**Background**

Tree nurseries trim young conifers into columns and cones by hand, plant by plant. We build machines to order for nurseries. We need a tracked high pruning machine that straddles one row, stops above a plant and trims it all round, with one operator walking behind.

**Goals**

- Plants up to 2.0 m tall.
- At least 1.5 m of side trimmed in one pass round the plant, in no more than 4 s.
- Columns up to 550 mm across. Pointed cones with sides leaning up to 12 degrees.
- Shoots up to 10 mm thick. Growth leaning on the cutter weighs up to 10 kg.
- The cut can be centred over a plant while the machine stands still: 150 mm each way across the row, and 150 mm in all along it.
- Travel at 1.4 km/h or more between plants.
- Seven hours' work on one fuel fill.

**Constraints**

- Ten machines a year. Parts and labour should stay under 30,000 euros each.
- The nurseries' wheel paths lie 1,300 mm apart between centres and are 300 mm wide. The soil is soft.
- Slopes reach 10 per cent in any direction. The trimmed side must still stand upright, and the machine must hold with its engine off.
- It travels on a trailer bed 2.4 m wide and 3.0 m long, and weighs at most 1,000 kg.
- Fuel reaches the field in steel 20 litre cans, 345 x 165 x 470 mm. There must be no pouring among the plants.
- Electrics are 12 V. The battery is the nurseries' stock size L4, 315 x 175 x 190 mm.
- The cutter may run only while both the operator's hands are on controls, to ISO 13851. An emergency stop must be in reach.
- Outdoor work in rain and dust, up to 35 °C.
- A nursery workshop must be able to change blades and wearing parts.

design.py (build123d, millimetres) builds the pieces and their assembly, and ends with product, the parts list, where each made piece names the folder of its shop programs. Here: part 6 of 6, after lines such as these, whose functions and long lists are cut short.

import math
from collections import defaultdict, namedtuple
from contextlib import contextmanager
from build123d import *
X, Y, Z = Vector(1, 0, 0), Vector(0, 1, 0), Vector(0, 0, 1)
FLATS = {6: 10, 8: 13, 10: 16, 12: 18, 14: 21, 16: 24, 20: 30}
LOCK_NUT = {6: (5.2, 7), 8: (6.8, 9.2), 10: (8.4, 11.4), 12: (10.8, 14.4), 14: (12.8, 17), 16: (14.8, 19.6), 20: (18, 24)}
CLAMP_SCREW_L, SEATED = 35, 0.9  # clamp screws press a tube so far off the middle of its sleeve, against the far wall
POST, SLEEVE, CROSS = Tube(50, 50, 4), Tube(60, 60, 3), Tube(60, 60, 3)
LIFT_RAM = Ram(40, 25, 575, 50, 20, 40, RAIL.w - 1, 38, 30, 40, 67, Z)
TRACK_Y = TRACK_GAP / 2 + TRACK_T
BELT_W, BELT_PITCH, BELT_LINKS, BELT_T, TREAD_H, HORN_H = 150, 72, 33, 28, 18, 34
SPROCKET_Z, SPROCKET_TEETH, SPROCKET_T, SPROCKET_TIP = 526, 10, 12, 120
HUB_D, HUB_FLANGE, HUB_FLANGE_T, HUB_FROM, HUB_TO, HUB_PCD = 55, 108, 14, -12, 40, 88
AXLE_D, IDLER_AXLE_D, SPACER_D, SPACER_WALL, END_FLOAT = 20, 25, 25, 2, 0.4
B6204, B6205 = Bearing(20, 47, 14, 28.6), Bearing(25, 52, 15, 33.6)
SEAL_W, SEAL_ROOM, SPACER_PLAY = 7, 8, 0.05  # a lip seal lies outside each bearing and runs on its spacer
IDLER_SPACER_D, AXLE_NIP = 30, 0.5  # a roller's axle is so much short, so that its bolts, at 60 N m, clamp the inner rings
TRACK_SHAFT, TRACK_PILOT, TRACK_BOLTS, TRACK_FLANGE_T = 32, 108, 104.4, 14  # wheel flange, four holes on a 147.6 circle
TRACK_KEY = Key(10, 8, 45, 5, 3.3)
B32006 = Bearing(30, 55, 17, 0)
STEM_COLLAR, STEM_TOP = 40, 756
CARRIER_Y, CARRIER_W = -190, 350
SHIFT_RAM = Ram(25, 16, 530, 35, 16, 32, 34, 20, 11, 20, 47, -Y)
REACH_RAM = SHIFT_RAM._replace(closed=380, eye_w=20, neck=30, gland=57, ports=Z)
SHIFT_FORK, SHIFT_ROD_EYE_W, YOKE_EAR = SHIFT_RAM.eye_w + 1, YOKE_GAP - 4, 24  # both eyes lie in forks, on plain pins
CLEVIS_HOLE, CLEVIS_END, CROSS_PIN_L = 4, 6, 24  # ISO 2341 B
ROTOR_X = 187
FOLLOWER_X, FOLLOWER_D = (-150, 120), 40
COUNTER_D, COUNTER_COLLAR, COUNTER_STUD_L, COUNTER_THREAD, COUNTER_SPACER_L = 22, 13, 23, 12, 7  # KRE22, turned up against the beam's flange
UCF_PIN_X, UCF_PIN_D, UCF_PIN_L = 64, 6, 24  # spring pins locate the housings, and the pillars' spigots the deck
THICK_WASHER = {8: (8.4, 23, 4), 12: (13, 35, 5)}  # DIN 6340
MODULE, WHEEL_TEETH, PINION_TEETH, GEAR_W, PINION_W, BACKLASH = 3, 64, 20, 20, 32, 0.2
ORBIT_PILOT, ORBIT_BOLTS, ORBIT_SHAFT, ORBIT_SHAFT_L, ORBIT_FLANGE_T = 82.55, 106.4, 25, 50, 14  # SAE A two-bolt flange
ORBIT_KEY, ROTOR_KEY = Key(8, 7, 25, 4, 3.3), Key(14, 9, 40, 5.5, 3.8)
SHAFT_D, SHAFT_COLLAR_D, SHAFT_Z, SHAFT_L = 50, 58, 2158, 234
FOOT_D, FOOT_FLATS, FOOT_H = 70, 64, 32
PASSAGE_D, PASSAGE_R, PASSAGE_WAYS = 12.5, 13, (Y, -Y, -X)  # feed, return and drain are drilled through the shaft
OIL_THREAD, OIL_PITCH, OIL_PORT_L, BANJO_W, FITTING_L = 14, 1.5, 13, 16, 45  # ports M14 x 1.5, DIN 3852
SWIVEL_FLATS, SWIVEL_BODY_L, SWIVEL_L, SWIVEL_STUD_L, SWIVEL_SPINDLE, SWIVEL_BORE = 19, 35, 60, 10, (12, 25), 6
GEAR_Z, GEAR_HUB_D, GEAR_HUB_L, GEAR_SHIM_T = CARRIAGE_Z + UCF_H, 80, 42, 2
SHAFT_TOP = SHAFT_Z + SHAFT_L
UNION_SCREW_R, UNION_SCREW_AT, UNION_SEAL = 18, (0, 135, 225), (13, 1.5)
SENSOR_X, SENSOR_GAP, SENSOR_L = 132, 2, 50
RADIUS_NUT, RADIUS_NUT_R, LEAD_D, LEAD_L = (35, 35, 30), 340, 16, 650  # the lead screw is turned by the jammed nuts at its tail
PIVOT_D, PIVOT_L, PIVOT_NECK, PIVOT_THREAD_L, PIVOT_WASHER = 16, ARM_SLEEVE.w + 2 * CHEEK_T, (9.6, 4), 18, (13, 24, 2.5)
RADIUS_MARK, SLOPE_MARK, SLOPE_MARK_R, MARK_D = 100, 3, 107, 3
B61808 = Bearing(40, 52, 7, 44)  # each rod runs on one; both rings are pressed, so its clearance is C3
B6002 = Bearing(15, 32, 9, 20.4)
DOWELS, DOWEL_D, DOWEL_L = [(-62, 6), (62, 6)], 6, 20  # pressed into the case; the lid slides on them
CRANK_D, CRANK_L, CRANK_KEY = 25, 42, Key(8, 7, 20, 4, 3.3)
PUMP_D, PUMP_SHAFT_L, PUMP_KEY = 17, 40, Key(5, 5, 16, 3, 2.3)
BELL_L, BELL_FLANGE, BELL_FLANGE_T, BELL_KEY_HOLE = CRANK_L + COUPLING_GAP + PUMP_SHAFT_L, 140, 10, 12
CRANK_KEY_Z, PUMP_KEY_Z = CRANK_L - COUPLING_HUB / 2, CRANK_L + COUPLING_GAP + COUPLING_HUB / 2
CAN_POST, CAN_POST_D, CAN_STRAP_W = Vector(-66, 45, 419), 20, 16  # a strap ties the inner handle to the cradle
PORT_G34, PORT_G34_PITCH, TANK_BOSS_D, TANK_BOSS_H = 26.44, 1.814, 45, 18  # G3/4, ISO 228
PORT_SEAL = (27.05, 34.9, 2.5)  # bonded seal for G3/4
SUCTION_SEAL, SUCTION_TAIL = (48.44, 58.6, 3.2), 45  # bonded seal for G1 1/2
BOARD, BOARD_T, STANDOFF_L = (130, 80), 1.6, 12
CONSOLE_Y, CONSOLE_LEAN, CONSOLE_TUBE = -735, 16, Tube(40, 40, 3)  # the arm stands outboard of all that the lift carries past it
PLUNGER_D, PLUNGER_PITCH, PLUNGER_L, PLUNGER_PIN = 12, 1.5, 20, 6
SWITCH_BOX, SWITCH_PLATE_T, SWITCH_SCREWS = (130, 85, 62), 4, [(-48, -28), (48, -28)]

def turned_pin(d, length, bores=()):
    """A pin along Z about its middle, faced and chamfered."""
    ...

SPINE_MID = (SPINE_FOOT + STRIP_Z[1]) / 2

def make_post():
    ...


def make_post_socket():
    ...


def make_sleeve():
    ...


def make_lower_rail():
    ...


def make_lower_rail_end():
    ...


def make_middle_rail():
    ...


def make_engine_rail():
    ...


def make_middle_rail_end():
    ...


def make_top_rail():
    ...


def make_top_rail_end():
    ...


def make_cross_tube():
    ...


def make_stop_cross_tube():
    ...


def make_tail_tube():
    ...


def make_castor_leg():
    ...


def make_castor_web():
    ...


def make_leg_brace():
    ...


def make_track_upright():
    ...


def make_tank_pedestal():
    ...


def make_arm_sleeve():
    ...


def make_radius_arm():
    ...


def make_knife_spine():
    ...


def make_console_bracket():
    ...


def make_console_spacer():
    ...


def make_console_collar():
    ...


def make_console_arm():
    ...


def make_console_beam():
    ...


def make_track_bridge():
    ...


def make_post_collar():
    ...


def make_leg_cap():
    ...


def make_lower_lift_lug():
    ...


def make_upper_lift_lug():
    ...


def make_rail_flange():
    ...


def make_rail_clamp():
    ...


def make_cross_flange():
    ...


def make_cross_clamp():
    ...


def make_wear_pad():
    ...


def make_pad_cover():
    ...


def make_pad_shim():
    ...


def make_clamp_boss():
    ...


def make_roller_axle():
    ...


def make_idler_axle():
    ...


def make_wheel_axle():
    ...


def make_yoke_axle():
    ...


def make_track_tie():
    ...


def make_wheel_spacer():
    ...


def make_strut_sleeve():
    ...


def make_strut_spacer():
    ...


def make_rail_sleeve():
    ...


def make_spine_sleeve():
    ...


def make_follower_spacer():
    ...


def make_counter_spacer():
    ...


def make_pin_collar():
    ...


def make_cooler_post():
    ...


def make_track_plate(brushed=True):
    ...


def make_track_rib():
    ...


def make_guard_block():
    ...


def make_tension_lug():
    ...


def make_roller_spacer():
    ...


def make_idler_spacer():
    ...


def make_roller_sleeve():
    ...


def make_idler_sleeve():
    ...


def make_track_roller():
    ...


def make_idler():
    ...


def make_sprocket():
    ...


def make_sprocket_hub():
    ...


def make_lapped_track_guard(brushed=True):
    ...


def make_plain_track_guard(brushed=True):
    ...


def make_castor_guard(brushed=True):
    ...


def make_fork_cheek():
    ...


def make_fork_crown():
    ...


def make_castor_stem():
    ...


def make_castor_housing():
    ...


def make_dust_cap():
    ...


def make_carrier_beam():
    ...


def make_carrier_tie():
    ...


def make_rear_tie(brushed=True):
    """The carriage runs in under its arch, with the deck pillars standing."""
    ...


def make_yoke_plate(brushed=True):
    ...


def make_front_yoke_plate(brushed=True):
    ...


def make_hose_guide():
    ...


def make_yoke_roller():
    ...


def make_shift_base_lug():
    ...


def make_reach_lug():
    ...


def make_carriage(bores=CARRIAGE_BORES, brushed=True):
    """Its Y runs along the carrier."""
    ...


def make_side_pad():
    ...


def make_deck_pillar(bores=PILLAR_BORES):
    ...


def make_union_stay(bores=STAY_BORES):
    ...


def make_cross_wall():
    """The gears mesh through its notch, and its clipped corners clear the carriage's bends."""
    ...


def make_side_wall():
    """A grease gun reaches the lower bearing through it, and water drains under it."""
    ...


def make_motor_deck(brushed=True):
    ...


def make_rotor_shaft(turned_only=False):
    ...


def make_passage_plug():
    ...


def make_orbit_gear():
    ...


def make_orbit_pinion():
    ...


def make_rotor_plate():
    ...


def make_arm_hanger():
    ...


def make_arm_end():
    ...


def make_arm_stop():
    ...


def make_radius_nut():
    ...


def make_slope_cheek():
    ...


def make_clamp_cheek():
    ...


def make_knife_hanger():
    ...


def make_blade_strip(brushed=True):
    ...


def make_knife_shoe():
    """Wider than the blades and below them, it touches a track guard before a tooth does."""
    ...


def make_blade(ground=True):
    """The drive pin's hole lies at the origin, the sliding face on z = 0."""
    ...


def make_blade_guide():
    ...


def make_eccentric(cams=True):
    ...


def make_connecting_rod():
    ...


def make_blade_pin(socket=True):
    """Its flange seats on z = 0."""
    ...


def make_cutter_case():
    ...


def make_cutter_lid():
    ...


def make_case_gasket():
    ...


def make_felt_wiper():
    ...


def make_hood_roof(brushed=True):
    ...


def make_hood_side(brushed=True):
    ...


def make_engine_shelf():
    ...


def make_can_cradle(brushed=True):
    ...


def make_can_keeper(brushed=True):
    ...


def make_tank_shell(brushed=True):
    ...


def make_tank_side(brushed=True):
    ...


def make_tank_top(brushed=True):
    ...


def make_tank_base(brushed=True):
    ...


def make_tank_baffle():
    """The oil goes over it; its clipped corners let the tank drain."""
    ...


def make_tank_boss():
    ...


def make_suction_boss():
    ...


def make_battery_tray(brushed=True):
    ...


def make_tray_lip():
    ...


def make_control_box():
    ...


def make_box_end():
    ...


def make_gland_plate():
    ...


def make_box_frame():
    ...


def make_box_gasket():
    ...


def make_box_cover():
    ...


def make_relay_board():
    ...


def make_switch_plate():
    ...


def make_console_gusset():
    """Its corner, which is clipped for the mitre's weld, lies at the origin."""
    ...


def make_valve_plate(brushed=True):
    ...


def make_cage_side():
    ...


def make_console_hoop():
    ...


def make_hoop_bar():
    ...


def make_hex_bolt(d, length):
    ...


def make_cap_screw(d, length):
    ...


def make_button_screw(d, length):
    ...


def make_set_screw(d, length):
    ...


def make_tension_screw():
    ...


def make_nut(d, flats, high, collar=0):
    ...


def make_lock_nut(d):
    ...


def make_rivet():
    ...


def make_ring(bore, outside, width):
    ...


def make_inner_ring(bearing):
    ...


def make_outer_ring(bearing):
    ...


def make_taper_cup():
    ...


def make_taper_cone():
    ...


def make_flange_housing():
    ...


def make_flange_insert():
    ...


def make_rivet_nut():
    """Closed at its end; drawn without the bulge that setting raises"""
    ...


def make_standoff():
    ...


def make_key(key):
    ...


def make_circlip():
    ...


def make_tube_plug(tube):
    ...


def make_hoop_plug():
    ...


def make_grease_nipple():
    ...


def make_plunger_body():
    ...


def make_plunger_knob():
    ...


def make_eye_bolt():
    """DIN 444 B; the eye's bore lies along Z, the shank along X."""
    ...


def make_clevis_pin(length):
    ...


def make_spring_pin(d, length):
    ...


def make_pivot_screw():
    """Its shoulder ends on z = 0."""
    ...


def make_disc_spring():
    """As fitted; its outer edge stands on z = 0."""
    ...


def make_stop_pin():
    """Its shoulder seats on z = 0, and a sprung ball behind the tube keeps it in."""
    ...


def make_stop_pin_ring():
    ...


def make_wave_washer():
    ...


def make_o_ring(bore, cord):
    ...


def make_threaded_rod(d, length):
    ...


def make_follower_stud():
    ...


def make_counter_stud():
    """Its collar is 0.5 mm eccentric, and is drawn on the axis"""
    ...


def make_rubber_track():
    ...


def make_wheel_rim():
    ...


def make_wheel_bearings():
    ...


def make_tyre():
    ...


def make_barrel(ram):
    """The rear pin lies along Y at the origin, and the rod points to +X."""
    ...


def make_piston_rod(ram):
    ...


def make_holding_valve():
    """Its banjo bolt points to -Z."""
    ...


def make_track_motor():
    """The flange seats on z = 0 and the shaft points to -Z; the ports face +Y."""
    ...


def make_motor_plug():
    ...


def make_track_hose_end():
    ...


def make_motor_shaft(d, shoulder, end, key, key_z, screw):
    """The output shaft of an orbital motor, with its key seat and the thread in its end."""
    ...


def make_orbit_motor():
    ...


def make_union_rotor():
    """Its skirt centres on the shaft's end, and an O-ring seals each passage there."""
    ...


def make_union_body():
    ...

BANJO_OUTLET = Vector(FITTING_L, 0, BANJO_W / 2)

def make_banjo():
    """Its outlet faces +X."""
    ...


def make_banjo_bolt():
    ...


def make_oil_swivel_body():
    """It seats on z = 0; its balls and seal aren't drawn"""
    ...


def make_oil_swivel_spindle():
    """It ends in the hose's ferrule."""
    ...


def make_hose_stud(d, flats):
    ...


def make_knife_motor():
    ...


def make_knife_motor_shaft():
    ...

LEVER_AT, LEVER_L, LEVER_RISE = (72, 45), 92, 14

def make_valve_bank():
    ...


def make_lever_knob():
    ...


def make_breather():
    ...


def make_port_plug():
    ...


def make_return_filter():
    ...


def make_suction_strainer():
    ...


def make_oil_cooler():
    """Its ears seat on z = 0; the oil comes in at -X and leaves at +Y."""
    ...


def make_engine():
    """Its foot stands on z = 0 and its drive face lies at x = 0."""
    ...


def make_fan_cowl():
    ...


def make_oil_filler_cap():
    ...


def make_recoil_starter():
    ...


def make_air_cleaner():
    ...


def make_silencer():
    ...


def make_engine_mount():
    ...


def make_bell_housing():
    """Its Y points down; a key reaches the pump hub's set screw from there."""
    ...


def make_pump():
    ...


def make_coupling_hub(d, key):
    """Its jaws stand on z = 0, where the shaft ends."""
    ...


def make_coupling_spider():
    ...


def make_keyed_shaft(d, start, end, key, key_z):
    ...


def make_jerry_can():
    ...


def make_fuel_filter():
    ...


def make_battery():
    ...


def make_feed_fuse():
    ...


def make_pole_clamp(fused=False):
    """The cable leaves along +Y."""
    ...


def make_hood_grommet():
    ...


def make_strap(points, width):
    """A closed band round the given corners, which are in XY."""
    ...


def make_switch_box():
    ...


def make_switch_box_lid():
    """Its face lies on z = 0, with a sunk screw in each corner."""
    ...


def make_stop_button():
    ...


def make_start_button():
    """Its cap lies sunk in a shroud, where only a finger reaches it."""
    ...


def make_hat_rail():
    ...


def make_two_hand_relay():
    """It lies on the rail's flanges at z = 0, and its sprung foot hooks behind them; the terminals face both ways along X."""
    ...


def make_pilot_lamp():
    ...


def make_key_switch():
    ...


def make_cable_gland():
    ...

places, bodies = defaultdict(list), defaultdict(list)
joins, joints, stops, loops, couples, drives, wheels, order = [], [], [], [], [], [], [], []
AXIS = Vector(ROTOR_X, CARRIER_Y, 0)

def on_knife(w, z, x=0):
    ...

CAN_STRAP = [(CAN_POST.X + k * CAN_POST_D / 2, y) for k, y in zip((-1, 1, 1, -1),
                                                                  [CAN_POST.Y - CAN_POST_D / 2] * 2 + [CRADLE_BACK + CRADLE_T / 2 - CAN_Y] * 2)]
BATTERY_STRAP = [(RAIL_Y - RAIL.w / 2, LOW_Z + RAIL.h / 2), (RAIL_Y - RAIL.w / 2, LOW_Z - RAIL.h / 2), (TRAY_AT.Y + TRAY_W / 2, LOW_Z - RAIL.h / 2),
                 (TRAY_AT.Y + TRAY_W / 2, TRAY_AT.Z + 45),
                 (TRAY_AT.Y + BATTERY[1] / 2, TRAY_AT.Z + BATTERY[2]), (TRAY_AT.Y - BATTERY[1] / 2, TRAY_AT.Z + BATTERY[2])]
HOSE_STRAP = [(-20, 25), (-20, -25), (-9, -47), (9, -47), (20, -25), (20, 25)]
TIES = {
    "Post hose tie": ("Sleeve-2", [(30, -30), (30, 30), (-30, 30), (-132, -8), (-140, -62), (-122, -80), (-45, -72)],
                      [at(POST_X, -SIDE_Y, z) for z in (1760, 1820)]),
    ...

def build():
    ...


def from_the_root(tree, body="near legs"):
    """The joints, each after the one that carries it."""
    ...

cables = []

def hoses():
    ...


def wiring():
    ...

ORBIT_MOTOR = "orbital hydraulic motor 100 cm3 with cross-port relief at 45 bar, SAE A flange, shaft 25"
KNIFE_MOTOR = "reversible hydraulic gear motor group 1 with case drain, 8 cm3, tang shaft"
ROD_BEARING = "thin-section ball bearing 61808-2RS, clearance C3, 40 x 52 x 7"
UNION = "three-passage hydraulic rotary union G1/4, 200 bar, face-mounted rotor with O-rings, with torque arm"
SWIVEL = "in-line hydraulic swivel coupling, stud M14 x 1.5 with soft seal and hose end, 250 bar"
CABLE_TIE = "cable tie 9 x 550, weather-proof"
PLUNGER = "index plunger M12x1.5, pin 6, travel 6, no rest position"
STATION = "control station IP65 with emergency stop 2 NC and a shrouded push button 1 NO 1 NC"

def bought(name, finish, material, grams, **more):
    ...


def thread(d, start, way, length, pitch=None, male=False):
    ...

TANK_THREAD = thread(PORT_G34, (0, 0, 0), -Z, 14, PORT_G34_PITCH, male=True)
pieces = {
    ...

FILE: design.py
    "Orbit motor shaft": bought(ORBIT_MOTOR, "steel", "steel", 430, threads=[thread(8, (0, 0, 1 - ORBIT_SHAFT_L), Z, 24)]),
    "Orbit key": bought("parallel key DIN6885 A 8 x 7 x 25, steel C45", "bright steel", "steel C45", 10),
    "Pinion washer": bought("large washer 9 x 34 x 3", "zinc steel", "steel", 20),
    "Park switch": bought("inductive proximity sensor M12 x 1, 12 V, range 4 mm", "nickel", "brass", 30,
                          threads=[thread(12, (0, 0, 0), Z, SENSOR_L, 1, male=True)]),
    "Switch nut": bought("thin nut M12 x 1", "nickel", "brass", 4, threads=[thread(12, (0, 0, 0), Z, 4, 1)]),
    "Knife motor": bought(KNIFE_MOTOR, "aluminium", "aluminium", 1400),
    "Knife motor shaft": bought(KNIFE_MOTOR, "steel", "steel", 34),
    "Crank bearing inner ring": {"bought": "BEARING 6002"},
    "Crank bearing outer ring": {"bought": "BEARING 6002"},
    "Rod bearing inner ring": bought(ROD_BEARING, "ground steel", "bearing steel 100Cr6", 13),
    "Rod bearing outer ring": bought(ROD_BEARING, "ground steel", "bearing steel 100Cr6", 21),
    "Wave washer": bought("wave spring washer for bearing 6201, 31.6 x 26.4 x 0.4, 50 N", "bright steel", "spring steel", 0.7, flexible=True),
    "Case dowel": bought("hardened and ground locating dowel 6 x 20", "ground steel", "hardened steel, 60 HRC", 4.4),
    "Battery": bought("lead-acid starter battery 12 V 80 Ah, size L4", "black plastic", "PP", 20000),
    "Battery strap": bought("lashing strap 25 mm", "#e8701a fabric", "fabric", 60, flexible=True),
    "Hose strap": bought("hook-and-loop hose strap 32 mm", "black fabric", "fabric", 10, flexible=True),
    "Switch box": bought(STATION, "light grey plastic", "PC", 200, threads=[thread(4, (*p, 0), Z, 10) for p in SWITCH_SCREWS]),
    "Switch box lid": bought(STATION, "dark grey plastic", "PC", 70),
    "Stop button": bought(STATION, "red plastic", "PA6", 45),
    "Start button": bought(STATION, "black plastic", "PA6", 30),
    "Two-hand relay": bought("two-hand safety relay ISO 13851 type IIIC, 12 V 2 W, 2 NO 6 A, for a 35 mm rail", "yellow plastic", "PA6", 190),
    "Hat rail": bought("top-hat rail 35 x 7.5, EN 60715, 38 long", "zinc steel", "steel", 13),
    "Pilot lamp": bought("pilot lamp M16 x 1, 12 V 0.3 W", "#f0d070 plastic", "PC", 10, threads=[thread(16, (0, 0, 0), -Z, 14, 1, male=True)]),
    "Lamp nut": bought("thin nut M16 x 1", "nickel", "brass", 3, threads=[thread(16, (0, 0, 0), Z, 3, 1)]),
    "Pole clamp": bought("battery pole clamp terminal for 35 mm2 cable", "tin", "brass", 70),
    "Hood grommet": bought("oval rubber grommet for a 100 x 56 cut-out in 3 mm sheet", "black rubber", "rubber EPDM", 8),
    "Hoop plug": bought("ribbed round end plug for tube 20 x 2", "black plastic", "polyethylene", 3),
    "Sight glass": bought("oil level sight glass, G3/4", "aluminium", "aluminium", 40, threads=[TANK_THREAD]),
    "Drain plug": bought("magnetic drain plug, G3/4", "zinc steel", "steel", 110, threads=[TANK_THREAD]),
    "Grease nipple": bought("cone grease nipple M6, straight", "zinc steel", "steel", 3, threads=[thread(6, (0, 0, 0), -Z, 5.5, male=True)]),
    "Key switch": bought("starter key switch off-on-start, 12 V 30 A, M20 x 1.5", "chrome", "zinc", 80,
                         threads=[thread(20, (0, 0, 0), -Z, 14, 1.5, male=True)]),
    "Cable gland": bought("cable gland M20 x 1.5, cable 6 to 11 mm", "black plastic", "PA6", 12, threads=[thread(20, (0, 0, 0), -Z, 9, 1.5, male=True)]),
    "Gland nut": bought("thin nut M20 x 1.5", "nickel", "brass", 11, threads=[thread(20, (0, 0, 0), Z, 5, 1.5)]),
    "Post plug": bought("tube end plug for tube 50 x 50 x 4", "#123f94 plastic", "polyethylene", 14),
    "Arm plug": bought("tube end plug for tube 40 x 40 x 3", "black plastic", "polyethylene", 9),
    "Standoff": bought("blind clinch standoff M3, 12 long, for a 4.2 hole", "zinc steel", "steel", 1, threads=[thread(3, (0, 0, STANDOFF_L), -Z, 5)]),
    "Union rotor": bought(UNION, "steel", "steel", 1300),
    "Union body": bought(UNION, "zinc steel", "steel", 2050),
    "Union seal": {"bought": "ORING 13x1.5"},
    "Banjo": bought("banjo for an M14 bolt, outlet M14 x 1.5, with its two sealing rings", "zinc steel", "steel", 80,
                    threads=[thread(OIL_THREAD, BANJO_OUTLET, -X, OIL_PORT_L, OIL_PITCH)]),
    "Banjo bolt": bought("banjo bolt M14 x 1.5 with hexagon socket", "zinc steel", "steel", 35,
                         threads=[thread(OIL_THREAD, (0, 0, -BANJO_W), -Z, 10, OIL_PITCH, male=True)]),
    "Oil swivel body": bought(SWIVEL, "zinc steel", "steel", 70, threads=[thread(OIL_THREAD, (0, 0, 0), -Z, SWIVEL_STUD_L, OIL_PITCH, male=True)]),
    "Oil swivel spindle": bought(SWIVEL, "zinc steel", "steel", 60),
    "Lead screw": {"bought": "ROD M16x650", "finish": "zinc steel"},
    "Clamp nut": {"bought": "ISO4032 M10"},
    "Plunger body": bought(PLUNGER, "zinc steel", "zinc steel", 16, threads=[thread(PLUNGER_D, (0, 0, 0), -Z, PLUNGER_L, PLUNGER_PITCH, male=True)]),
    "Plunger knob": bought(PLUNGER, "black plastic", "steel pin with a PA6 knob", 16),
    "Idler bearing inner ring": {"bought": "BEARING 6205"},
    "Idler bearing outer ring": {"bought": "BEARING 6205"},
    "Idler seal": bought("shaft seal 30 x 52 x 7 with dust lip", "black rubber", "rubber NBR", 16),
    "Lock washer": bought("wedge-locking washer pair M12, 13 x 19.5 x 2", "zinc steel", "steel", 3),
    "Can strap": bought("buckle strap 16 mm", "black fabric", "fabric", 10, flexible=True),
    "Feed fuse": bought("sealed bolt-on fuse holder with a 20 A blade fuse", "black plastic", "PA6", 35),
    "Main fuse": bought("pole clamp with a 250 A cube fuse under an insulating cap", "red plastic", "brass", 140),
    "Port seal": bought("steel sealing washer with a bonded nitrile lip, for G3/4", "zinc steel", "steel", 6),
    "Rivet nut": bought("closed-end rivet nut M5, head 10 x 1, for a 7 hole", "zinc steel", "steel", 3, threads=[thread(5, (0, 0, -5), -Z, 11)]),
    "Rear hose tie": bought(CABLE_TIE, "black plastic", "PA6", 6, flexible=True),
    "Head hose tie": bought(CABLE_TIE, "black plastic", "PA6", 6, flexible=True),
    "Post hose tie": bought(CABLE_TIE, "black plastic", "PA6", 6, flexible=True),
    "Far post hose tie": bought(CABLE_TIE, "black plastic", "PA6", 6, flexible=True),
    "Drain hose tie": bought(CABLE_TIE, "black plastic", "PA6", 6, flexible=True),
    "Front hose tie": bought(CABLE_TIE, "black plastic", "PA6", 6, flexible=True),
    "Pump hose tie": bought(CABLE_TIE, "black plastic", "PA6", 6, flexible=True),
    "Far hose tie": bought(CABLE_TIE, "black plastic", "PA6", 6, flexible=True),
    "Near hose tie": bought(CABLE_TIE, "black plastic", "PA6", 6, flexible=True),
    "Battery cable tie": bought(CABLE_TIE, "black plastic", "PA6", 6, flexible=True),
    "Loop hose tie": bought(CABLE_TIE, "black plastic", "PA6", 6, flexible=True),
    "Loom cable tie": bought(CABLE_TIE, "black plastic", "PA6", 6, flexible=True),
    "Fan cable tie": bought(CABLE_TIE, "black plastic", "PA6", 6, flexible=True),
    "Post cable tie": bought(CABLE_TIE, "black plastic", "PA6", 6, flexible=True),
    "Gear shim": bought("shim ring DIN 988, 50 x 62 x 2", "bright steel", "steel", 16),
    "Rivet": {"bought": "RIVET 5x6"},
    "Blade screw M6x25": {"bought": "ISO7380 M6x25", "finish": "zinc steel"},
    "Blade screw M6x55": {"bought": "ISO7380 M6x55", "finish": "zinc steel"},
    "Bolt M8x20": {"bought": "ISO4017 M8x20", "finish": "zinc steel"},
    "Bolt M8x55": {"bought": "ISO4017 M8x55", "finish": "zinc steel"},
    "Bolt M8x75": {"bought": "ISO4017 M8x75", "finish": "zinc steel"},
    "Bolt M8x80": {"bought": "ISO4017 M8x80", "finish": "zinc steel"},
    "Bolt M10x16": {"bought": "ISO4017 M10x16", "finish": "zinc steel"},
    "Bolt M10x20": {"bought": "ISO4017 M10x20", "finish": "zinc steel"},
    "Bolt M10x25": {"bought": "ISO4017 M10x25", "finish": "zinc steel"},
    "Bolt M10x35": {"bought": "ISO4017 M10x35", "finish": "zinc steel"},
    "Bolt M10x75": {"bought": "ISO4017 M10x75", "finish": "zinc steel"},
    "Bolt M10x85": {"bought": "ISO4017 M10x85", "finish": "zinc steel"},
    "Bolt M12x25": {"bought": "ISO4017 M12x25", "finish": "zinc steel"},
    "Bolt M12x30": {"bought": "ISO4017 M12x30", "finish": "zinc steel"},
    "Bolt M12x40": {"bought": "ISO4017 M12x40", "finish": "zinc steel"},
    "Bolt M14x45": {"bought": "ISO4017 M14x45", "finish": "zinc steel"},
    "Bolt M16x35": {"bought": "ISO4017 M16x35", "finish": "zinc steel"},
    "Bolt M16x50": {"bought": "ISO4017 M16x50", "finish": "zinc steel"},
    "Bolt M16x75": {"bought": "ISO4017 M16x75", "finish": "zinc steel"},
    "Bolt M20x80": {"bought": "ISO4017 M20x80", "finish": "zinc steel"},
    "Button screw M4x12": {"bought": "ISO7380 M4x12", "finish": "zinc steel"},
    "Button screw M5x16": {"bought": "ISO7380 M5x16", "finish": "zinc steel"},
    "Button screw M6x8": {"bought": "ISO7380 M6x8", "finish": "zinc steel"},
    "Button screw M6x20": {"bought": "ISO7380 M6x20", "finish": "zinc steel"},
    "Cap screw M3x6": {"bought": "ISO4762 M3x6", "finish": "zinc steel"},
    "Cap screw M4x12": {"bought": "ISO4762 M4x12", "finish": "zinc steel"},
    "Cap screw M6x8": {"bought": "ISO4762 M6x8", "finish": "zinc steel"},
    "Cap screw M6x20": {"bought": "ISO4762 M6x20", "finish": "zinc steel"},
    "Cap screw M6x25": {"bought": "ISO4762 M6x25", "finish": "zinc steel"},
    "Cap screw M6x45": {"bought": "ISO4762 M6x45", "finish": "zinc steel"},
    "Cap screw M6x100": {"bought": "ISO4762 M6x100", "finish": "zinc steel"},
    "Cap screw M8x25": {"bought": "ISO4762 M8x25", "finish": "zinc steel"},
    "Cap screw M8x30": {"bought": "ISO4762 M8x30", "finish": "zinc steel"},
    "Cap screw M12x40": {"bought": "ISO4762 M12x40", "finish": "zinc steel"},
    "Set screw M5x10": {"bought": "ISO4026 M5x10", "finish": "blackened steel"},
    "Set screw M8x8": {"bought": "ISO4026 M8x8", "finish": "zinc steel"},
    "Lock nut M6": {"bought": "ISO7040 M6", "finish": "zinc steel"},
    "Lock nut M8": {"bought": "ISO7040 M8", "finish": "zinc steel"},
    "Lock nut M12": {"bought": "ISO7040 M12", "finish": "zinc steel"},
    "Lock nut M14": {"bought": "ISO7040 M14", "finish": "zinc steel"},
    "Lock nut M16": {"bought": "ISO7040 M16", "finish": "zinc steel"},
    "Lock nut M20": {"bought": "ISO7040 M20", "finish": "zinc steel"},
}


def copies(name, piece):
    return [place * piece for place in places[name]]


if __name__ == "__main__":
    build()
    hoses()
    wiring()
    assembly = Compound(children=[
        *copies("Post", make_post()),  # Post
        *copies("Post socket", make_post_socket()),  # Post socket
        *copies("Post collar", make_post_collar()),  # Post collar
        *copies("Lower rail", make_lower_rail()),  # Lower rail
        *copies("Lower rail end", make_lower_rail_end()),  # Lower rail end
        *copies("Lower lift lug", make_lower_lift_lug()),  # Lower lift lug
        *copies("Track bridge", make_track_bridge()),  # Track bridge
        *copies("Tail tube", make_tail_tube()),  # Tail tube
        *copies("Castor leg", make_castor_leg()),  # Castor leg
        *copies("Leg cap", make_leg_cap()),  # Leg cap
        *copies("Leg brace", make_leg_brace()),  # Leg brace
        *copies("Castor web", make_castor_web()),  # Castor web
        *copies("Castor housing", make_castor_housing()),  # Castor housing
        *copies("Sleeve", make_sleeve()),  # Sleeve
        *copies("Top rail", make_top_rail()),  # Top rail
        *copies("Top rail end", make_top_rail_end()),  # Top rail end
        *copies("Middle rail", make_middle_rail()),  # Middle rail
        *copies("Engine rail", make_engine_rail()),  # Engine rail
        *copies("Middle rail end", make_middle_rail_end()),  # Middle rail end
        *copies("Upper lift lug", make_upper_lift_lug()),  # Upper lift lug
        *copies("Rail flange", make_rail_flange()),  # Rail flange
        *copies("Rail clamp", make_rail_clamp()),  # Rail clamp
        *copies("Cross tube", make_cross_tube()),  # Cross tube
        *copies("Stop cross tube", make_stop_cross_tube()),  # Stop cross tube
        *copies("Cross flange", make_cross_flange()),  # Cross flange
        *copies("Cross clamp", make_cross_clamp()),  # Cross clamp
        *copies("Pad cover", make_pad_cover()),  # Pad cover
        *copies("Shift base lug", make_shift_base_lug()),  # Shift base lug
        *copies("Pin collar", make_pin_collar()),  # Pin collar
        *copies("Track plate", make_track_plate()),  # Track plate
        *copies("Track upright", make_track_upright()),  # Track upright
        *copies("Track rib", make_track_rib()),  # Track rib
        *copies("Guard block", make_guard_block()),  # Guard block
        *copies("Tension lug", make_tension_lug()),  # Tension lug
        *copies("Track tie", make_track_tie()),  # Track tie
        *copies("Fork cheek", make_fork_cheek()),  # Fork cheek
        *copies("Fork crown", make_fork_crown()),  # Fork crown
        *copies("Dust cap", make_dust_cap()),  # Dust cap
        *copies("Knife spine", make_knife_spine()),  # Knife spine
        *copies("Knife hanger", make_knife_hanger()),  # Knife hanger
        *copies("Tank pedestal", make_tank_pedestal()),  # Tank pedestal
        *copies("Tank boss", make_tank_boss()),  # Tank boss
        *copies("Suction boss", make_suction_boss()),  # Suction boss
        *copies("Cooler post", make_cooler_post()),  # Cooler post
        *copies("Console bracket", make_console_bracket()),  # Console bracket
        *copies("Console spacer", make_console_spacer()),  # Console spacer
        *copies("Console collar", make_console_collar()),  # Console collar
        *copies("Clamp boss", make_clamp_boss()),  # Clamp boss
        *copies("Switch plate", make_switch_plate()),  # Switch plate
        *copies("Lapped track guard", make_lapped_track_guard()),  # Lapped track guard
        *copies("Plain track guard", make_plain_track_guard()),  # Plain track guard
        *copies("Castor guard", make_castor_guard()),  # Castor guard
        *copies("Engine shelf", make_engine_shelf()),  # Engine shelf
        *copies("Tank shell", make_tank_shell()),  # Tank shell
        *copies("Tank side", make_tank_side()),  # Tank side
        *copies("Tank top", make_tank_top()),  # Tank top
        *copies("Tank base", make_tank_base()),  # Tank base
        *copies("Tank baffle", make_tank_baffle()),  # Tank baffle
        *copies("Battery tray", make_battery_tray()),  # Battery tray
        *copies("Tray lip", make_tray_lip()),  # Tray lip
        *copies("Control box", make_control_box()),  # Control box
        *copies("Box frame", make_box_frame()),  # Box frame
        *copies("Box end", make_box_end()),  # Box end
        *copies("Gland plate", make_gland_plate()),  # Gland plate
        *copies("Box cover", make_box_cover()),  # Box cover
        *copies("Rotor plate", make_rotor_plate()),  # Rotor plate
        *copies("Rotor shaft", make_rotor_shaft()),  # Rotor shaft
        *copies("Passage plug", make_passage_plug()),  # Passage plug
        *copies("Arm hanger", make_arm_hanger()),  # Arm hanger
        *copies("Arm sleeve", make_arm_sleeve()),  # Arm sleeve
        *copies("Radius arm", make_radius_arm()),  # Radius arm
        *copies("Arm end", make_arm_end()),  # Arm end
        *copies("Arm stop", make_arm_stop()),  # Arm stop
        *copies("Radius nut", make_radius_nut()),  # Radius nut
        *copies("Slope cheek", make_slope_cheek()),  # Slope cheek
        *copies("Clamp cheek", make_clamp_cheek()),  # Clamp cheek
        *copies("Carrier beam", make_carrier_beam()),  # Carrier beam
        *copies("Carrier tie", make_carrier_tie()),  # Carrier tie
        *copies("Rear tie", make_rear_tie()),  # Rear tie
        *copies("Reach lug", make_reach_lug()),  # Reach lug
        *copies("Yoke plate", make_yoke_plate()),  # Yoke plate
        *copies("Front yoke plate", make_front_yoke_plate()),  # Front yoke plate
        *copies("Yoke pin collar", make_pin_collar()),  # Yoke pin collar
        *copies("Console arm", make_console_arm()),  # Console arm
        *copies("Console beam", make_console_beam()),  # Console beam
        *copies("Console gusset", make_console_gusset()),  # Console gusset
        *copies("Valve plate", make_valve_plate()),  # Valve plate
        *copies("Cage side", make_cage_side()),  # Cage side
        *copies("Hoop bar", make_hoop_bar()),  # Hoop bar
        *copies("Hood roof", make_hood_roof()),  # Hood roof
        *copies("Hood side", make_hood_side()),  # Hood side
        *copies("Hose guide", make_hose_guide()),  # Hose guide
        *copies("Console hoop", make_console_hoop()),  # Console hoop
        *copies("Carriage", make_carriage()),  # Carriage
        *copies("Motor deck", make_motor_deck()),  # Motor deck
        *copies("Can cradle", make_can_cradle()),  # Can cradle
        *copies("Can keeper", make_can_keeper()),  # Can keeper
        *copies("Strut sleeve", make_strut_sleeve()),  # Strut sleeve
        *copies("Track roller", make_track_roller()),  # Track roller
        *copies("Idler", make_idler()),  # Idler
        *copies("Sprocket hub", make_sprocket_hub()),  # Sprocket hub
        *copies("Castor stem", make_castor_stem()),  # Castor stem
        *copies("Sprocket", make_sprocket()),  # Sprocket
        *copies("Knife shoe", make_knife_shoe()),  # Knife shoe
        *copies("Roller axle", make_roller_axle()),  # Roller axle
        *copies("Idler axle", make_idler_axle()),  # Idler axle
        *copies("Wheel axle", make_wheel_axle()),  # Wheel axle
        *copies("Yoke axle", make_yoke_axle()),  # Yoke axle
        *copies("Roller spacer", make_roller_spacer()),  # Roller spacer
        *copies("Idler spacer", make_idler_spacer()),  # Idler spacer
        *copies("Roller sleeve", make_roller_sleeve()),  # Roller sleeve
        *copies("Idler sleeve", make_idler_sleeve()),  # Idler sleeve
        *copies("Wheel spacer", make_wheel_spacer()),  # Wheel spacer
        *copies("Strut spacer", make_strut_spacer()),  # Strut spacer
        *copies("Rail sleeve", make_rail_sleeve()),  # Rail sleeve
        *copies("Spine sleeve", make_spine_sleeve()),  # Spine sleeve
        *copies("Pad shim", make_pad_shim()),  # Pad shim
        *copies("Follower spacer", make_follower_spacer()),  # Follower spacer
        *copies("Counter spacer", make_counter_spacer()),  # Counter spacer
        *copies("Deck pillar", make_deck_pillar()),  # Deck pillar
        *copies("Cross wall", make_cross_wall()),  # Cross wall
        *copies("Side wall", make_side_wall()),  # Side wall
        *copies("Union stay", make_union_stay()),  # Union stay
        *copies("Orbit gear", make_orbit_gear()),  # Orbit gear
        *copies("Orbit pinion", make_orbit_pinion()),  # Orbit pinion
        *copies("Blade strip", make_blade_strip()),  # Blade strip
        *copies("Blade guide", make_blade_guide()),  # Blade guide
        *copies("Blade", make_blade()),  # Blade
        *copies("Eccentric", make_eccentric()),  # Eccentric
        *copies("Connecting rod", make_connecting_rod()),  # Connecting rod
        *copies("Blade pin", make_blade_pin()),  # Blade pin
        *copies("Cutter case", make_cutter_case()),  # Cutter case
        *copies("Cutter lid", make_cutter_lid()),  # Cutter lid
        *copies("Wear pad", make_wear_pad()),  # Wear pad
        *copies("Side pad", make_side_pad()),  # Side pad
        *copies("Yoke roller", make_yoke_roller()),  # Yoke roller
        *copies("Case gasket", make_case_gasket()),  # Case gasket
        *copies("Box gasket", make_box_gasket()),  # Box gasket
        *copies("Felt wiper", make_felt_wiper()),  # Felt wiper
        *copies("Relay board", make_relay_board()),  # Relay board
        *copies("Engine", make_engine()),  # Engine
        *copies("Crankshaft", make_keyed_shaft(CRANK_D, -60, CRANK_L, CRANK_KEY, CRANK_KEY_Z)),  # Crankshaft
        *copies("Fan cowl", make_fan_cowl()),  # Fan cowl
        *copies("Recoil starter", make_recoil_starter()),  # Recoil starter
        *copies("Air cleaner", make_air_cleaner()),  # Air cleaner
        *copies("Silencer", make_silencer()),  # Silencer
        *copies("Engine mount", make_engine_mount()),  # Engine mount
        *copies("Oil filler cap", make_oil_filler_cap()),  # Oil filler cap
        *copies("Engine hub", make_coupling_hub(CRANK_D, CRANK_KEY)),  # Engine hub
        *copies("Pump hub", make_coupling_hub(PUMP_D, PUMP_KEY)),  # Pump hub
        *copies("Coupling spider", make_coupling_spider()),  # Coupling spider
        *copies("Engine key", make_key(CRANK_KEY)),  # Engine key
        *copies("Pump key", make_key(PUMP_KEY)),  # Pump key
        *copies("Bell housing", make_bell_housing()),  # Bell housing
        *copies("Pump", make_pump()),  # Pump
        *copies("Pump shaft", make_keyed_shaft(PUMP_D, BELL_L - PUMP_SHAFT_L, BELL_L + 30, PUMP_KEY, PUMP_KEY_Z)),  # Pump shaft
        *copies("Jerry can", make_jerry_can()),  # Jerry can
        *copies("Fuel filter", make_fuel_filter()),  # Fuel filter
        *copies("Breather", make_breather()),  # Breather
        *copies("Return filter", make_return_filter()),  # Return filter
        *copies("Suction strainer", make_suction_strainer()),  # Suction strainer
        *copies("Suction seal", make_ring(*SUCTION_SEAL)),  # Suction seal
        *copies("Tank stud", make_hose_stud(PORT_G34, 32)),  # Tank stud
        *copies("Oil cooler", make_oil_cooler()),  # Oil cooler
        *copies("Valve bank", make_valve_bank()),  # Valve bank
        *copies("Valve lever", make_ring(0, 10, LEVER_L)),  # Valve lever
        *copies("Lever knob", make_lever_knob()),  # Lever knob
        *copies("Track motor", make_track_motor()),  # Track motor
        *copies("Motor plug", make_motor_plug()),  # Motor plug
        *copies("Track hose end", make_track_hose_end()),  # Track hose end
        *copies("Track motor shaft", make_motor_shaft(TRACK_SHAFT, HUB_TO - TRACK_Y, HUB_FROM + 1 - TRACK_Y, TRACK_KEY, (HUB_FROM + HUB_TO) / 2 - TRACK_Y, 12)),  # Track motor shaft
        *copies("Track key", make_key(TRACK_KEY)),  # Track key
        *copies("Hub washer", make_ring(13.5, 44, 4)),  # Hub washer
        *copies("Rubber track", make_rubber_track()),  # Rubber track
        *copies("Roller bearing inner ring", make_inner_ring(B6204)),  # Roller bearing inner ring
        *copies("Roller bearing outer ring", make_outer_ring(B6204)),  # Roller bearing outer ring
        *copies("Roller seal", make_ring(SPACER_D, B6204.outside, SEAL_W)),  # Roller seal
        *copies("Eye bolt", make_eye_bolt()),  # Eye bolt
        *copies("Jam nut", make_nut(16, FLATS[16], LOCK_NUT[16][0])),  # Jam nut
        *copies("Tension nut", make_nut(10, FLATS[10], LOCK_NUT[10][0])),  # Tension nut
        *copies("Tension screw", make_tension_screw()),  # Tension screw
        *copies("Wheel rim", make_wheel_rim()),  # Wheel rim
        *copies("Wheel bearings", make_wheel_bearings()),  # Wheel bearings
        *copies("Tyre", make_tyre()),  # Tyre
        *copies("Swivel bearing cup", make_taper_cup()),  # Swivel bearing cup
        *copies("Swivel bearing cone", make_taper_cone()),  # Swivel bearing cone
        *copies("Swivel seal", make_ring(STEM_COLLAR, B32006.outside, SEAL_W)),  # Swivel seal
        *copies("Lift barrel", make_barrel(LIFT_RAM)),  # Lift barrel
        *copies("Lift rod", make_piston_rod(LIFT_RAM)),  # Lift rod
        *copies("Holding valve", make_holding_valve()),  # Holding valve
        *copies("Shift barrel", make_barrel(SHIFT_RAM)),  # Shift barrel
        *copies("Shift rod", make_piston_rod(SHIFT_RAM._replace(eye_w=SHIFT_ROD_EYE_W))),  # Shift rod

        *copies("Clevis pin 16x65", make_clevis_pin(65)),  # Clevis pin 16x65
        *copies("Clevis pin 16x100", make_clevis_pin(100)),  # Clevis pin 16x100
        *copies("Cross pin", make_spring_pin(CLEVIS_HOLE, CROSS_PIN_L)),  # Cross pin
        *copies("Reach barrel", make_barrel(REACH_RAM)),  # Reach barrel
        *copies("Reach rod", make_piston_rod(REACH_RAM)),  # Reach rod
        *copies("Cam follower stud", make_follower_stud()),  # Cam follower stud
        *copies("Cam follower ring", make_ring(24.1, FOLLOWER_D, 20)),  # Cam follower ring
        *copies("Follower nut", make_nut(18, 27, 9)),  # Follower nut
        *copies("Counter roller stud", make_counter_stud()),  # Counter roller stud
        *copies("Counter roller ring", make_ring(14.1, COUNTER_D, 12)),  # Counter roller ring
        *copies("Counter nut", make_nut(10, FLATS[10], 5)),  # Counter nut
        *copies("Rotor bearing housing", make_flange_housing()),  # Rotor bearing housing
        *copies("Rotor bearing insert", make_flange_insert()),  # Rotor bearing insert
        *copies("Housing pin", make_spring_pin(UCF_PIN_D, UCF_PIN_L)),  # Housing pin
        *copies("Thick washer M8", make_ring(*THICK_WASHER[8])),  # Thick washer M8
        *copies("Thick washer M12", make_ring(*THICK_WASHER[12])),  # Thick washer M12
        *copies("Washer M12", make_ring(*PIVOT_WASHER)),  # Washer M12
        *copies("Pivot screw", make_pivot_screw()),  # Pivot screw
        *copies("Disc spring", make_disc_spring()),  # Disc spring
        *copies("Stop pin", make_stop_pin()),  # Stop pin
        *copies("Stop pin ring", make_stop_pin_ring()),  # Stop pin ring
        *copies("Rotor key", make_key(ROTOR_KEY)),  # Rotor key
        *copies("Rotor circlip", make_circlip()),  # Rotor circlip
        *copies("Orbit motor", make_orbit_motor()),  # Orbit motor
        *copies("Orbit motor shaft", make_motor_shaft(ORBIT_SHAFT, PINION_W - ORBIT_SHAFT_L, 1 - ORBIT_SHAFT_L, ORBIT_KEY, PINION_W / 2 - ORBIT_SHAFT_L, 8)),  # Orbit motor shaft
        *copies("Orbit key", make_key(ORBIT_KEY)),  # Orbit key
        *copies("Pinion washer", make_ring(9, 34, 3)),  # Pinion washer
        *copies("Park switch", make_ring(0, 12, SENSOR_L)),  # Park switch
        *copies("Switch nut", make_nut(12, 17, 4)),  # Switch nut
        *copies("Knife motor", make_knife_motor()),  # Knife motor
        *copies("Knife motor shaft", make_knife_motor_shaft()),  # Knife motor shaft
        *copies("Crank bearing inner ring", make_inner_ring(B6002)),  # Crank bearing inner ring
        *copies("Crank bearing outer ring", make_outer_ring(B6002)),  # Crank bearing outer ring
        *copies("Rod bearing inner ring", make_inner_ring(B61808)),  # Rod bearing inner ring
        *copies("Rod bearing outer ring", make_outer_ring(B61808)),  # Rod bearing outer ring
        *copies("Wave washer", make_wave_washer()),  # Wave washer
        *copies("Case dowel", turned_pin(DOWEL_D, DOWEL_L)),  # Case dowel
        *copies("Battery", make_battery()),  # Battery
        *copies("Battery strap", make_strap(BATTERY_STRAP, 25)),  # Battery strap
        *copies("Hose strap", make_strap(HOSE_STRAP, 32)),  # Hose strap
        *copies("Switch box", make_switch_box()),  # Switch box
        *copies("Switch box lid", make_switch_box_lid()),  # Switch box lid
        *copies("Stop button", make_stop_button()),  # Stop button
        *copies("Start button", make_start_button()),  # Start button
        *copies("Two-hand relay", make_two_hand_relay()),  # Two-hand relay
        *copies("Hat rail", make_hat_rail()),  # Hat rail
        *copies("Pilot lamp", make_pilot_lamp()),  # Pilot lamp
        *copies("Lamp nut", make_nut(16, 19, 3)),  # Lamp nut
        *copies("Pole clamp", make_pole_clamp()),  # Pole clamp
        *copies("Hood grommet", make_hood_grommet()),  # Hood grommet
        *copies("Hoop plug", make_hoop_plug()),  # Hoop plug
        *copies("Sight glass", make_port_plug()),  # Sight glass
        *copies("Drain plug", make_port_plug()),  # Drain plug
        *copies("Grease nipple", make_grease_nipple()),  # Grease nipple
        *copies("Key switch", make_key_switch()),  # Key switch
        *copies("Cable gland", make_cable_gland()),  # Cable gland
        *copies("Gland nut", make_nut(20, 26, 5)),  # Gland nut
        *copies("Post plug", make_tube_plug(POST)),  # Post plug
        *copies("Arm plug", make_tube_plug(CONSOLE_TUBE)),  # Arm plug
        *copies("Standoff", make_standoff()),  # Standoff
        *copies("Union rotor", make_union_rotor()),  # Union rotor
        *copies("Union body", make_union_body()),  # Union body
        *copies("Union seal", make_o_ring(*UNION_SEAL)),  # Union seal
        *copies("Banjo", make_banjo()),  # Banjo
        *copies("Banjo bolt", make_banjo_bolt()),  # Banjo bolt
        *copies("Oil swivel body", make_oil_swivel_body()),  # Oil swivel body
        *copies("Oil swivel spindle", make_oil_swivel_spindle()),  # Oil swivel spindle
        *copies("Lead screw", make_threaded_rod(LEAD_D, LEAD_L)),  # Lead screw
        *copies("Clamp nut", make_nut(10, FLATS[10], LOCK_NUT[10][0])),  # Clamp nut
        *copies("Plunger body", make_plunger_body()),  # Plunger body
        *copies("Plunger knob", make_plunger_knob()),  # Plunger knob
        *copies("Idler bearing inner ring", make_inner_ring(B6205)),  # Idler bearing inner ring
        *copies("Idler bearing outer ring", make_outer_ring(B6205)),  # Idler bearing outer ring
        *copies("Idler seal", make_ring(IDLER_SPACER_D, B6205.outside, SEAL_W)),  # Idler seal
        *copies("Lock washer", make_ring(13, 19.5, 2)),  # Lock washer
        *copies("Can strap", make_strap(CAN_STRAP, CAN_STRAP_W)),  # Can strap
        *copies("Feed fuse", make_feed_fuse()),  # Feed fuse
        *copies("Main fuse", make_pole_clamp(fused=True)),  # Main fuse
        *copies("Port seal", make_ring(*PORT_SEAL)),  # Port seal
        *copies("Rivet nut", make_rivet_nut()),  # Rivet nut
        *copies("Rear hose tie", make_strap(TIES["Rear hose tie"][1], 9)),  # Rear hose tie
        *copies("Head hose tie", make_strap(TIES["Head hose tie"][1], 9)),  # Head hose tie
        *copies("Post hose tie", make_strap(TIES["Post hose tie"][1], 9)),  # Post hose tie
        *copies("Far post hose tie", make_strap(TIES["Far post hose tie"][1], 9)),  # Far post hose tie
        *copies("Drain hose tie", make_strap(TIES["Drain hose tie"][1], 9)),  # Drain hose tie
        *copies("Front hose tie", make_strap(TIES["Front hose tie"][1], 9)),  # Front hose tie
        *copies("Pump hose tie", make_strap(TIES["Pump hose tie"][1], 9)),  # Pump hose tie
        *copies("Far hose tie", make_strap(TIES["Far hose tie"][1], 9)),  # Far hose tie
        *copies("Near hose tie", make_strap(TIES["Near hose tie"][1], 9)),  # Near hose tie
        *copies("Battery cable tie", make_strap(TIES["Battery cable tie"][1], 9)),  # Battery cable tie
        *copies("Loop hose tie", make_strap(TIES["Loop hose tie"][1], 9)),  # Loop hose tie
        *copies("Loom cable tie", make_strap(TIES["Loom cable tie"][1], 9)),  # Loom cable tie
        *copies("Fan cable tie", make_strap(TIES["Fan cable tie"][1], 9)),  # Fan cable tie
        *copies("Post cable tie", make_strap(TIES["Post cable tie"][1], 9)),  # Post cable tie
        *copies("Gear shim", make_ring(SHAFT_D, 62, GEAR_SHIM_T)),  # Gear shim
        *copies("Rivet", make_rivet()),  # Rivet
        *copies("Blade screw M6x25", make_button_screw(6, 25)),  # Blade screw M6x25
        *copies("Blade screw M6x55", make_button_screw(6, 55)),  # Blade screw M6x55
        *copies("Bolt M8x20", make_hex_bolt(8, 20)),  # Bolt M8x20
        *copies("Bolt M8x55", make_hex_bolt(8, 55)),  # Bolt M8x55
        *copies("Bolt M8x75", make_hex_bolt(8, 75)),  # Bolt M8x75
        *copies("Bolt M8x80", make_hex_bolt(8, 80)),  # Bolt M8x80
        *copies("Bolt M10x16", make_hex_bolt(10, 16)),  # Bolt M10x16
        *copies("Bolt M10x20", make_hex_bolt(10, 20)),  # Bolt M10x20
        *copies("Bolt M10x25", make_hex_bolt(10, 25)),  # Bolt M10x25
        *copies("Bolt M10x35", make_hex_bolt(10, CLAMP_SCREW_L)),  # Bolt M10x35
        *copies("Bolt M10x75", make_hex_bolt(10, 75)),  # Bolt M10x75
        *copies("Bolt M10x85", make_hex_bolt(10, 85)),  # Bolt M10x85
        *copies("Bolt M12x25", make_hex_bolt(12, 25)),  # Bolt M12x25
        *copies("Bolt M12x30", make_hex_bolt(12, 30)),  # Bolt M12x30
        *copies("Bolt M12x40", make_hex_bolt(12, 40)),  # Bolt M12x40
        *copies("Bolt M14x45", make_hex_bolt(14, 45)),  # Bolt M14x45
        *copies("Bolt M16x35", make_hex_bolt(16, 35)),  # Bolt M16x35
        *copies("Bolt M16x50", make_hex_bolt(16, 50)),  # Bolt M16x50
        *copies("Bolt M16x75", make_hex_bolt(16, 75)),  # Bolt M16x75
        *copies("Bolt M20x80", make_hex_bolt(20, 80)),  # Bolt M20x80
        *copies("Button screw M4x12", make_button_screw(4, 12)),  # Button screw M4x12
        *copies("Button screw M5x16", make_button_screw(5, 16)),  # Button screw M5x16
        *copies("Button screw M6x8", make_button_screw(6, 8)),  # Button screw M6x8
        *copies("Button screw M6x20", make_button_screw(6, 20)),  # Button screw M6x20
        *copies("Cap screw M3x6", make_cap_screw(3, 6)),  # Cap screw M3x6
        *copies("Cap screw M4x12", make_cap_screw(4, 12)),  # Cap screw M4x12
        *copies("Cap screw M6x8", make_cap_screw(6, 8)),  # Cap screw M6x8
        *copies("Cap screw M6x20", make_cap_screw(6, 20)),  # Cap screw M6x20
        *copies("Cap screw M6x25", make_cap_screw(6, 25)),  # Cap screw M6x25
        *copies("Cap screw M6x45", make_cap_screw(6, 45)),  # Cap screw M6x45
        *copies("Cap screw M6x100", make_cap_screw(6, 100)),  # Cap screw M6x100
        *copies("Cap screw M8x25", make_cap_screw(8, 25)),  # Cap screw M8x25
        *copies("Cap screw M8x30", make_cap_screw(8, 30)),  # Cap screw M8x30
        *copies("Cap screw M12x40", make_cap_screw(12, 40)),  # Cap screw M12x40
        *copies("Set screw M5x10", make_set_screw(5, 10)),  # Set screw M5x10
        *copies("Set screw M8x8", make_set_screw(8, 8)),  # Set screw M8x8
        *copies("Lock nut M6", make_lock_nut(6)),  # Lock nut M6
        *copies("Lock nut M8", make_lock_nut(8)),  # Lock nut M8
        *copies("Lock nut M12", make_lock_nut(12)),  # Lock nut M12
        *copies("Lock nut M14", make_lock_nut(14)),  # Lock nut M14
        *copies("Lock nut M16", make_lock_nut(16)),  # Lock nut M16
        *copies("Lock nut M20", make_lock_nut(20)),  # Lock nut M20
    ])
    product = {
        "name": "Tracked high pruning machine",
        "yearly": 10,
        "pieces": pieces,
        "bodies": dict(bodies),
        "joins": joins,
        "joints": from_the_root(joints),
        "stops": stops,
        "loops": loops,
        "couples": couples,
        "drives": drives,
        "tools": [{"on": "Knife spine-1", "at": list(on_knife(0, SPINE_MID)), "payload_kg": 10}],  # the foliage that leans on the knife
        # Oil, 140 bar at the relief valves, where both pump sections together ask 17.7 N m of the engine. The first gives 15.4 l/min to the
        #   seven spring-centred sections. The tracks share all of it, and its pressure lifts their brakes. A lift takes 3 l/min, a shift 1.5
        #   (relieved at 100 bar) and the orbit 6.5; the bypass returns the rest at the load's pressure. The second gives 8.5 l/min through
        #   the detented section, the knife valve, the union and the rotor shaft to the knife. Each motor and cylinder has a pair of hoses,
        #   and the knife motor a drain. The return goes through cooler and filter: 2 kW of loss leave the oil 30 K above the air. Hoses and
        #   pipes stand among the cables, and most are drawn without their end fittings
        # 12 V starter rail, 150 A behind the 250 A fuse on the plus pole: battery 80 Ah, charged with 15 A by the engine; two 35 mm2 cables
        #   to the starter's terminal and case.
        # 12 V key rail, behind the 20 A fuse on the engine shelf: 3 x 2.5 mm2 between starter and key switch (feed, starter solenoid, return),
        #   and on to the board's supply terminal; key switch -> the cooler's thermostat and fan, 6 A: fan cable, 2 x 1.5 mm2
        # 12 V control rail, 4.7 A behind the board's 7.5 A fuse:
        #   key at start -> emergency stop (first NC) -> coils of run relays K1 and K2, which then hold themselves: console cable, 12 x 0.75 mm2
        #   K1 and K2 in series -> fuel solenoid, 1 A: engine cable, 3 x 1 mm2
        #   K1 and K2 -> emergency stop (second NC) -> dump valve coil, 1.5 A: console cable and a coil lead
        #   K1 and K2 -> two-hand relay, 0.2 A. Its two inputs, each 1 NO and 1 NC, are the start button and the orbit lever's spool switch:
        #   console cable, and a lead of 4 x 0.5 mm2
        #   second NC -> the two-hand relay's contacts -> knife valve coil, 1.5 A: console cable and a coil lead
        #   So the stop button cuts the fuel and dumps the oil, and only the key starts the machine again.
        #   oil pressure switch -> first lamp: engine cable; park switch (PNP) -> second lamp: sensor cable, 3 x 0.34 mm2
        "cables": cables,
        "rolls": {"along": [-1, 0, 0], "wheels": wheels},
        "order": order,
        "show": [
            {"move": {"near track": -360, "far track": -360, "roll": SPROCKET_TEETH * BELT_PITCH}, "seconds": 1.6},
            {"move": {"near lift": 220, "far lift": 220, "side shift": -CARRIER_Y, "long shift": -ROTOR_X}, "seconds": 1.2},
            {"move": {"near lift": 40, "far lift": 40, "orbit": -185, "slope": 2 * SLOPE_MARK}, "seconds": 1.2},
            {"move": {"orbit": 185, "knife": 7200}, "seconds": 3, "steady": True},
        ],
        "spec": {
            "grams": 775000,
            "volts": 12,
            "flows": [{"of": "oil", "bar": bar, "in": list(AXIS - way * PASSAGE_R + Z * (SHAFT_TOP - 2)),
                       "out": list(AXIS - way * (FOOT_FLATS / 2 - 2) + Z * (SHAFT_Z + FOOT_H / 2))} for way, bar in zip(PASSAGE_WAYS, (140, 30, 3))],
        },
    }
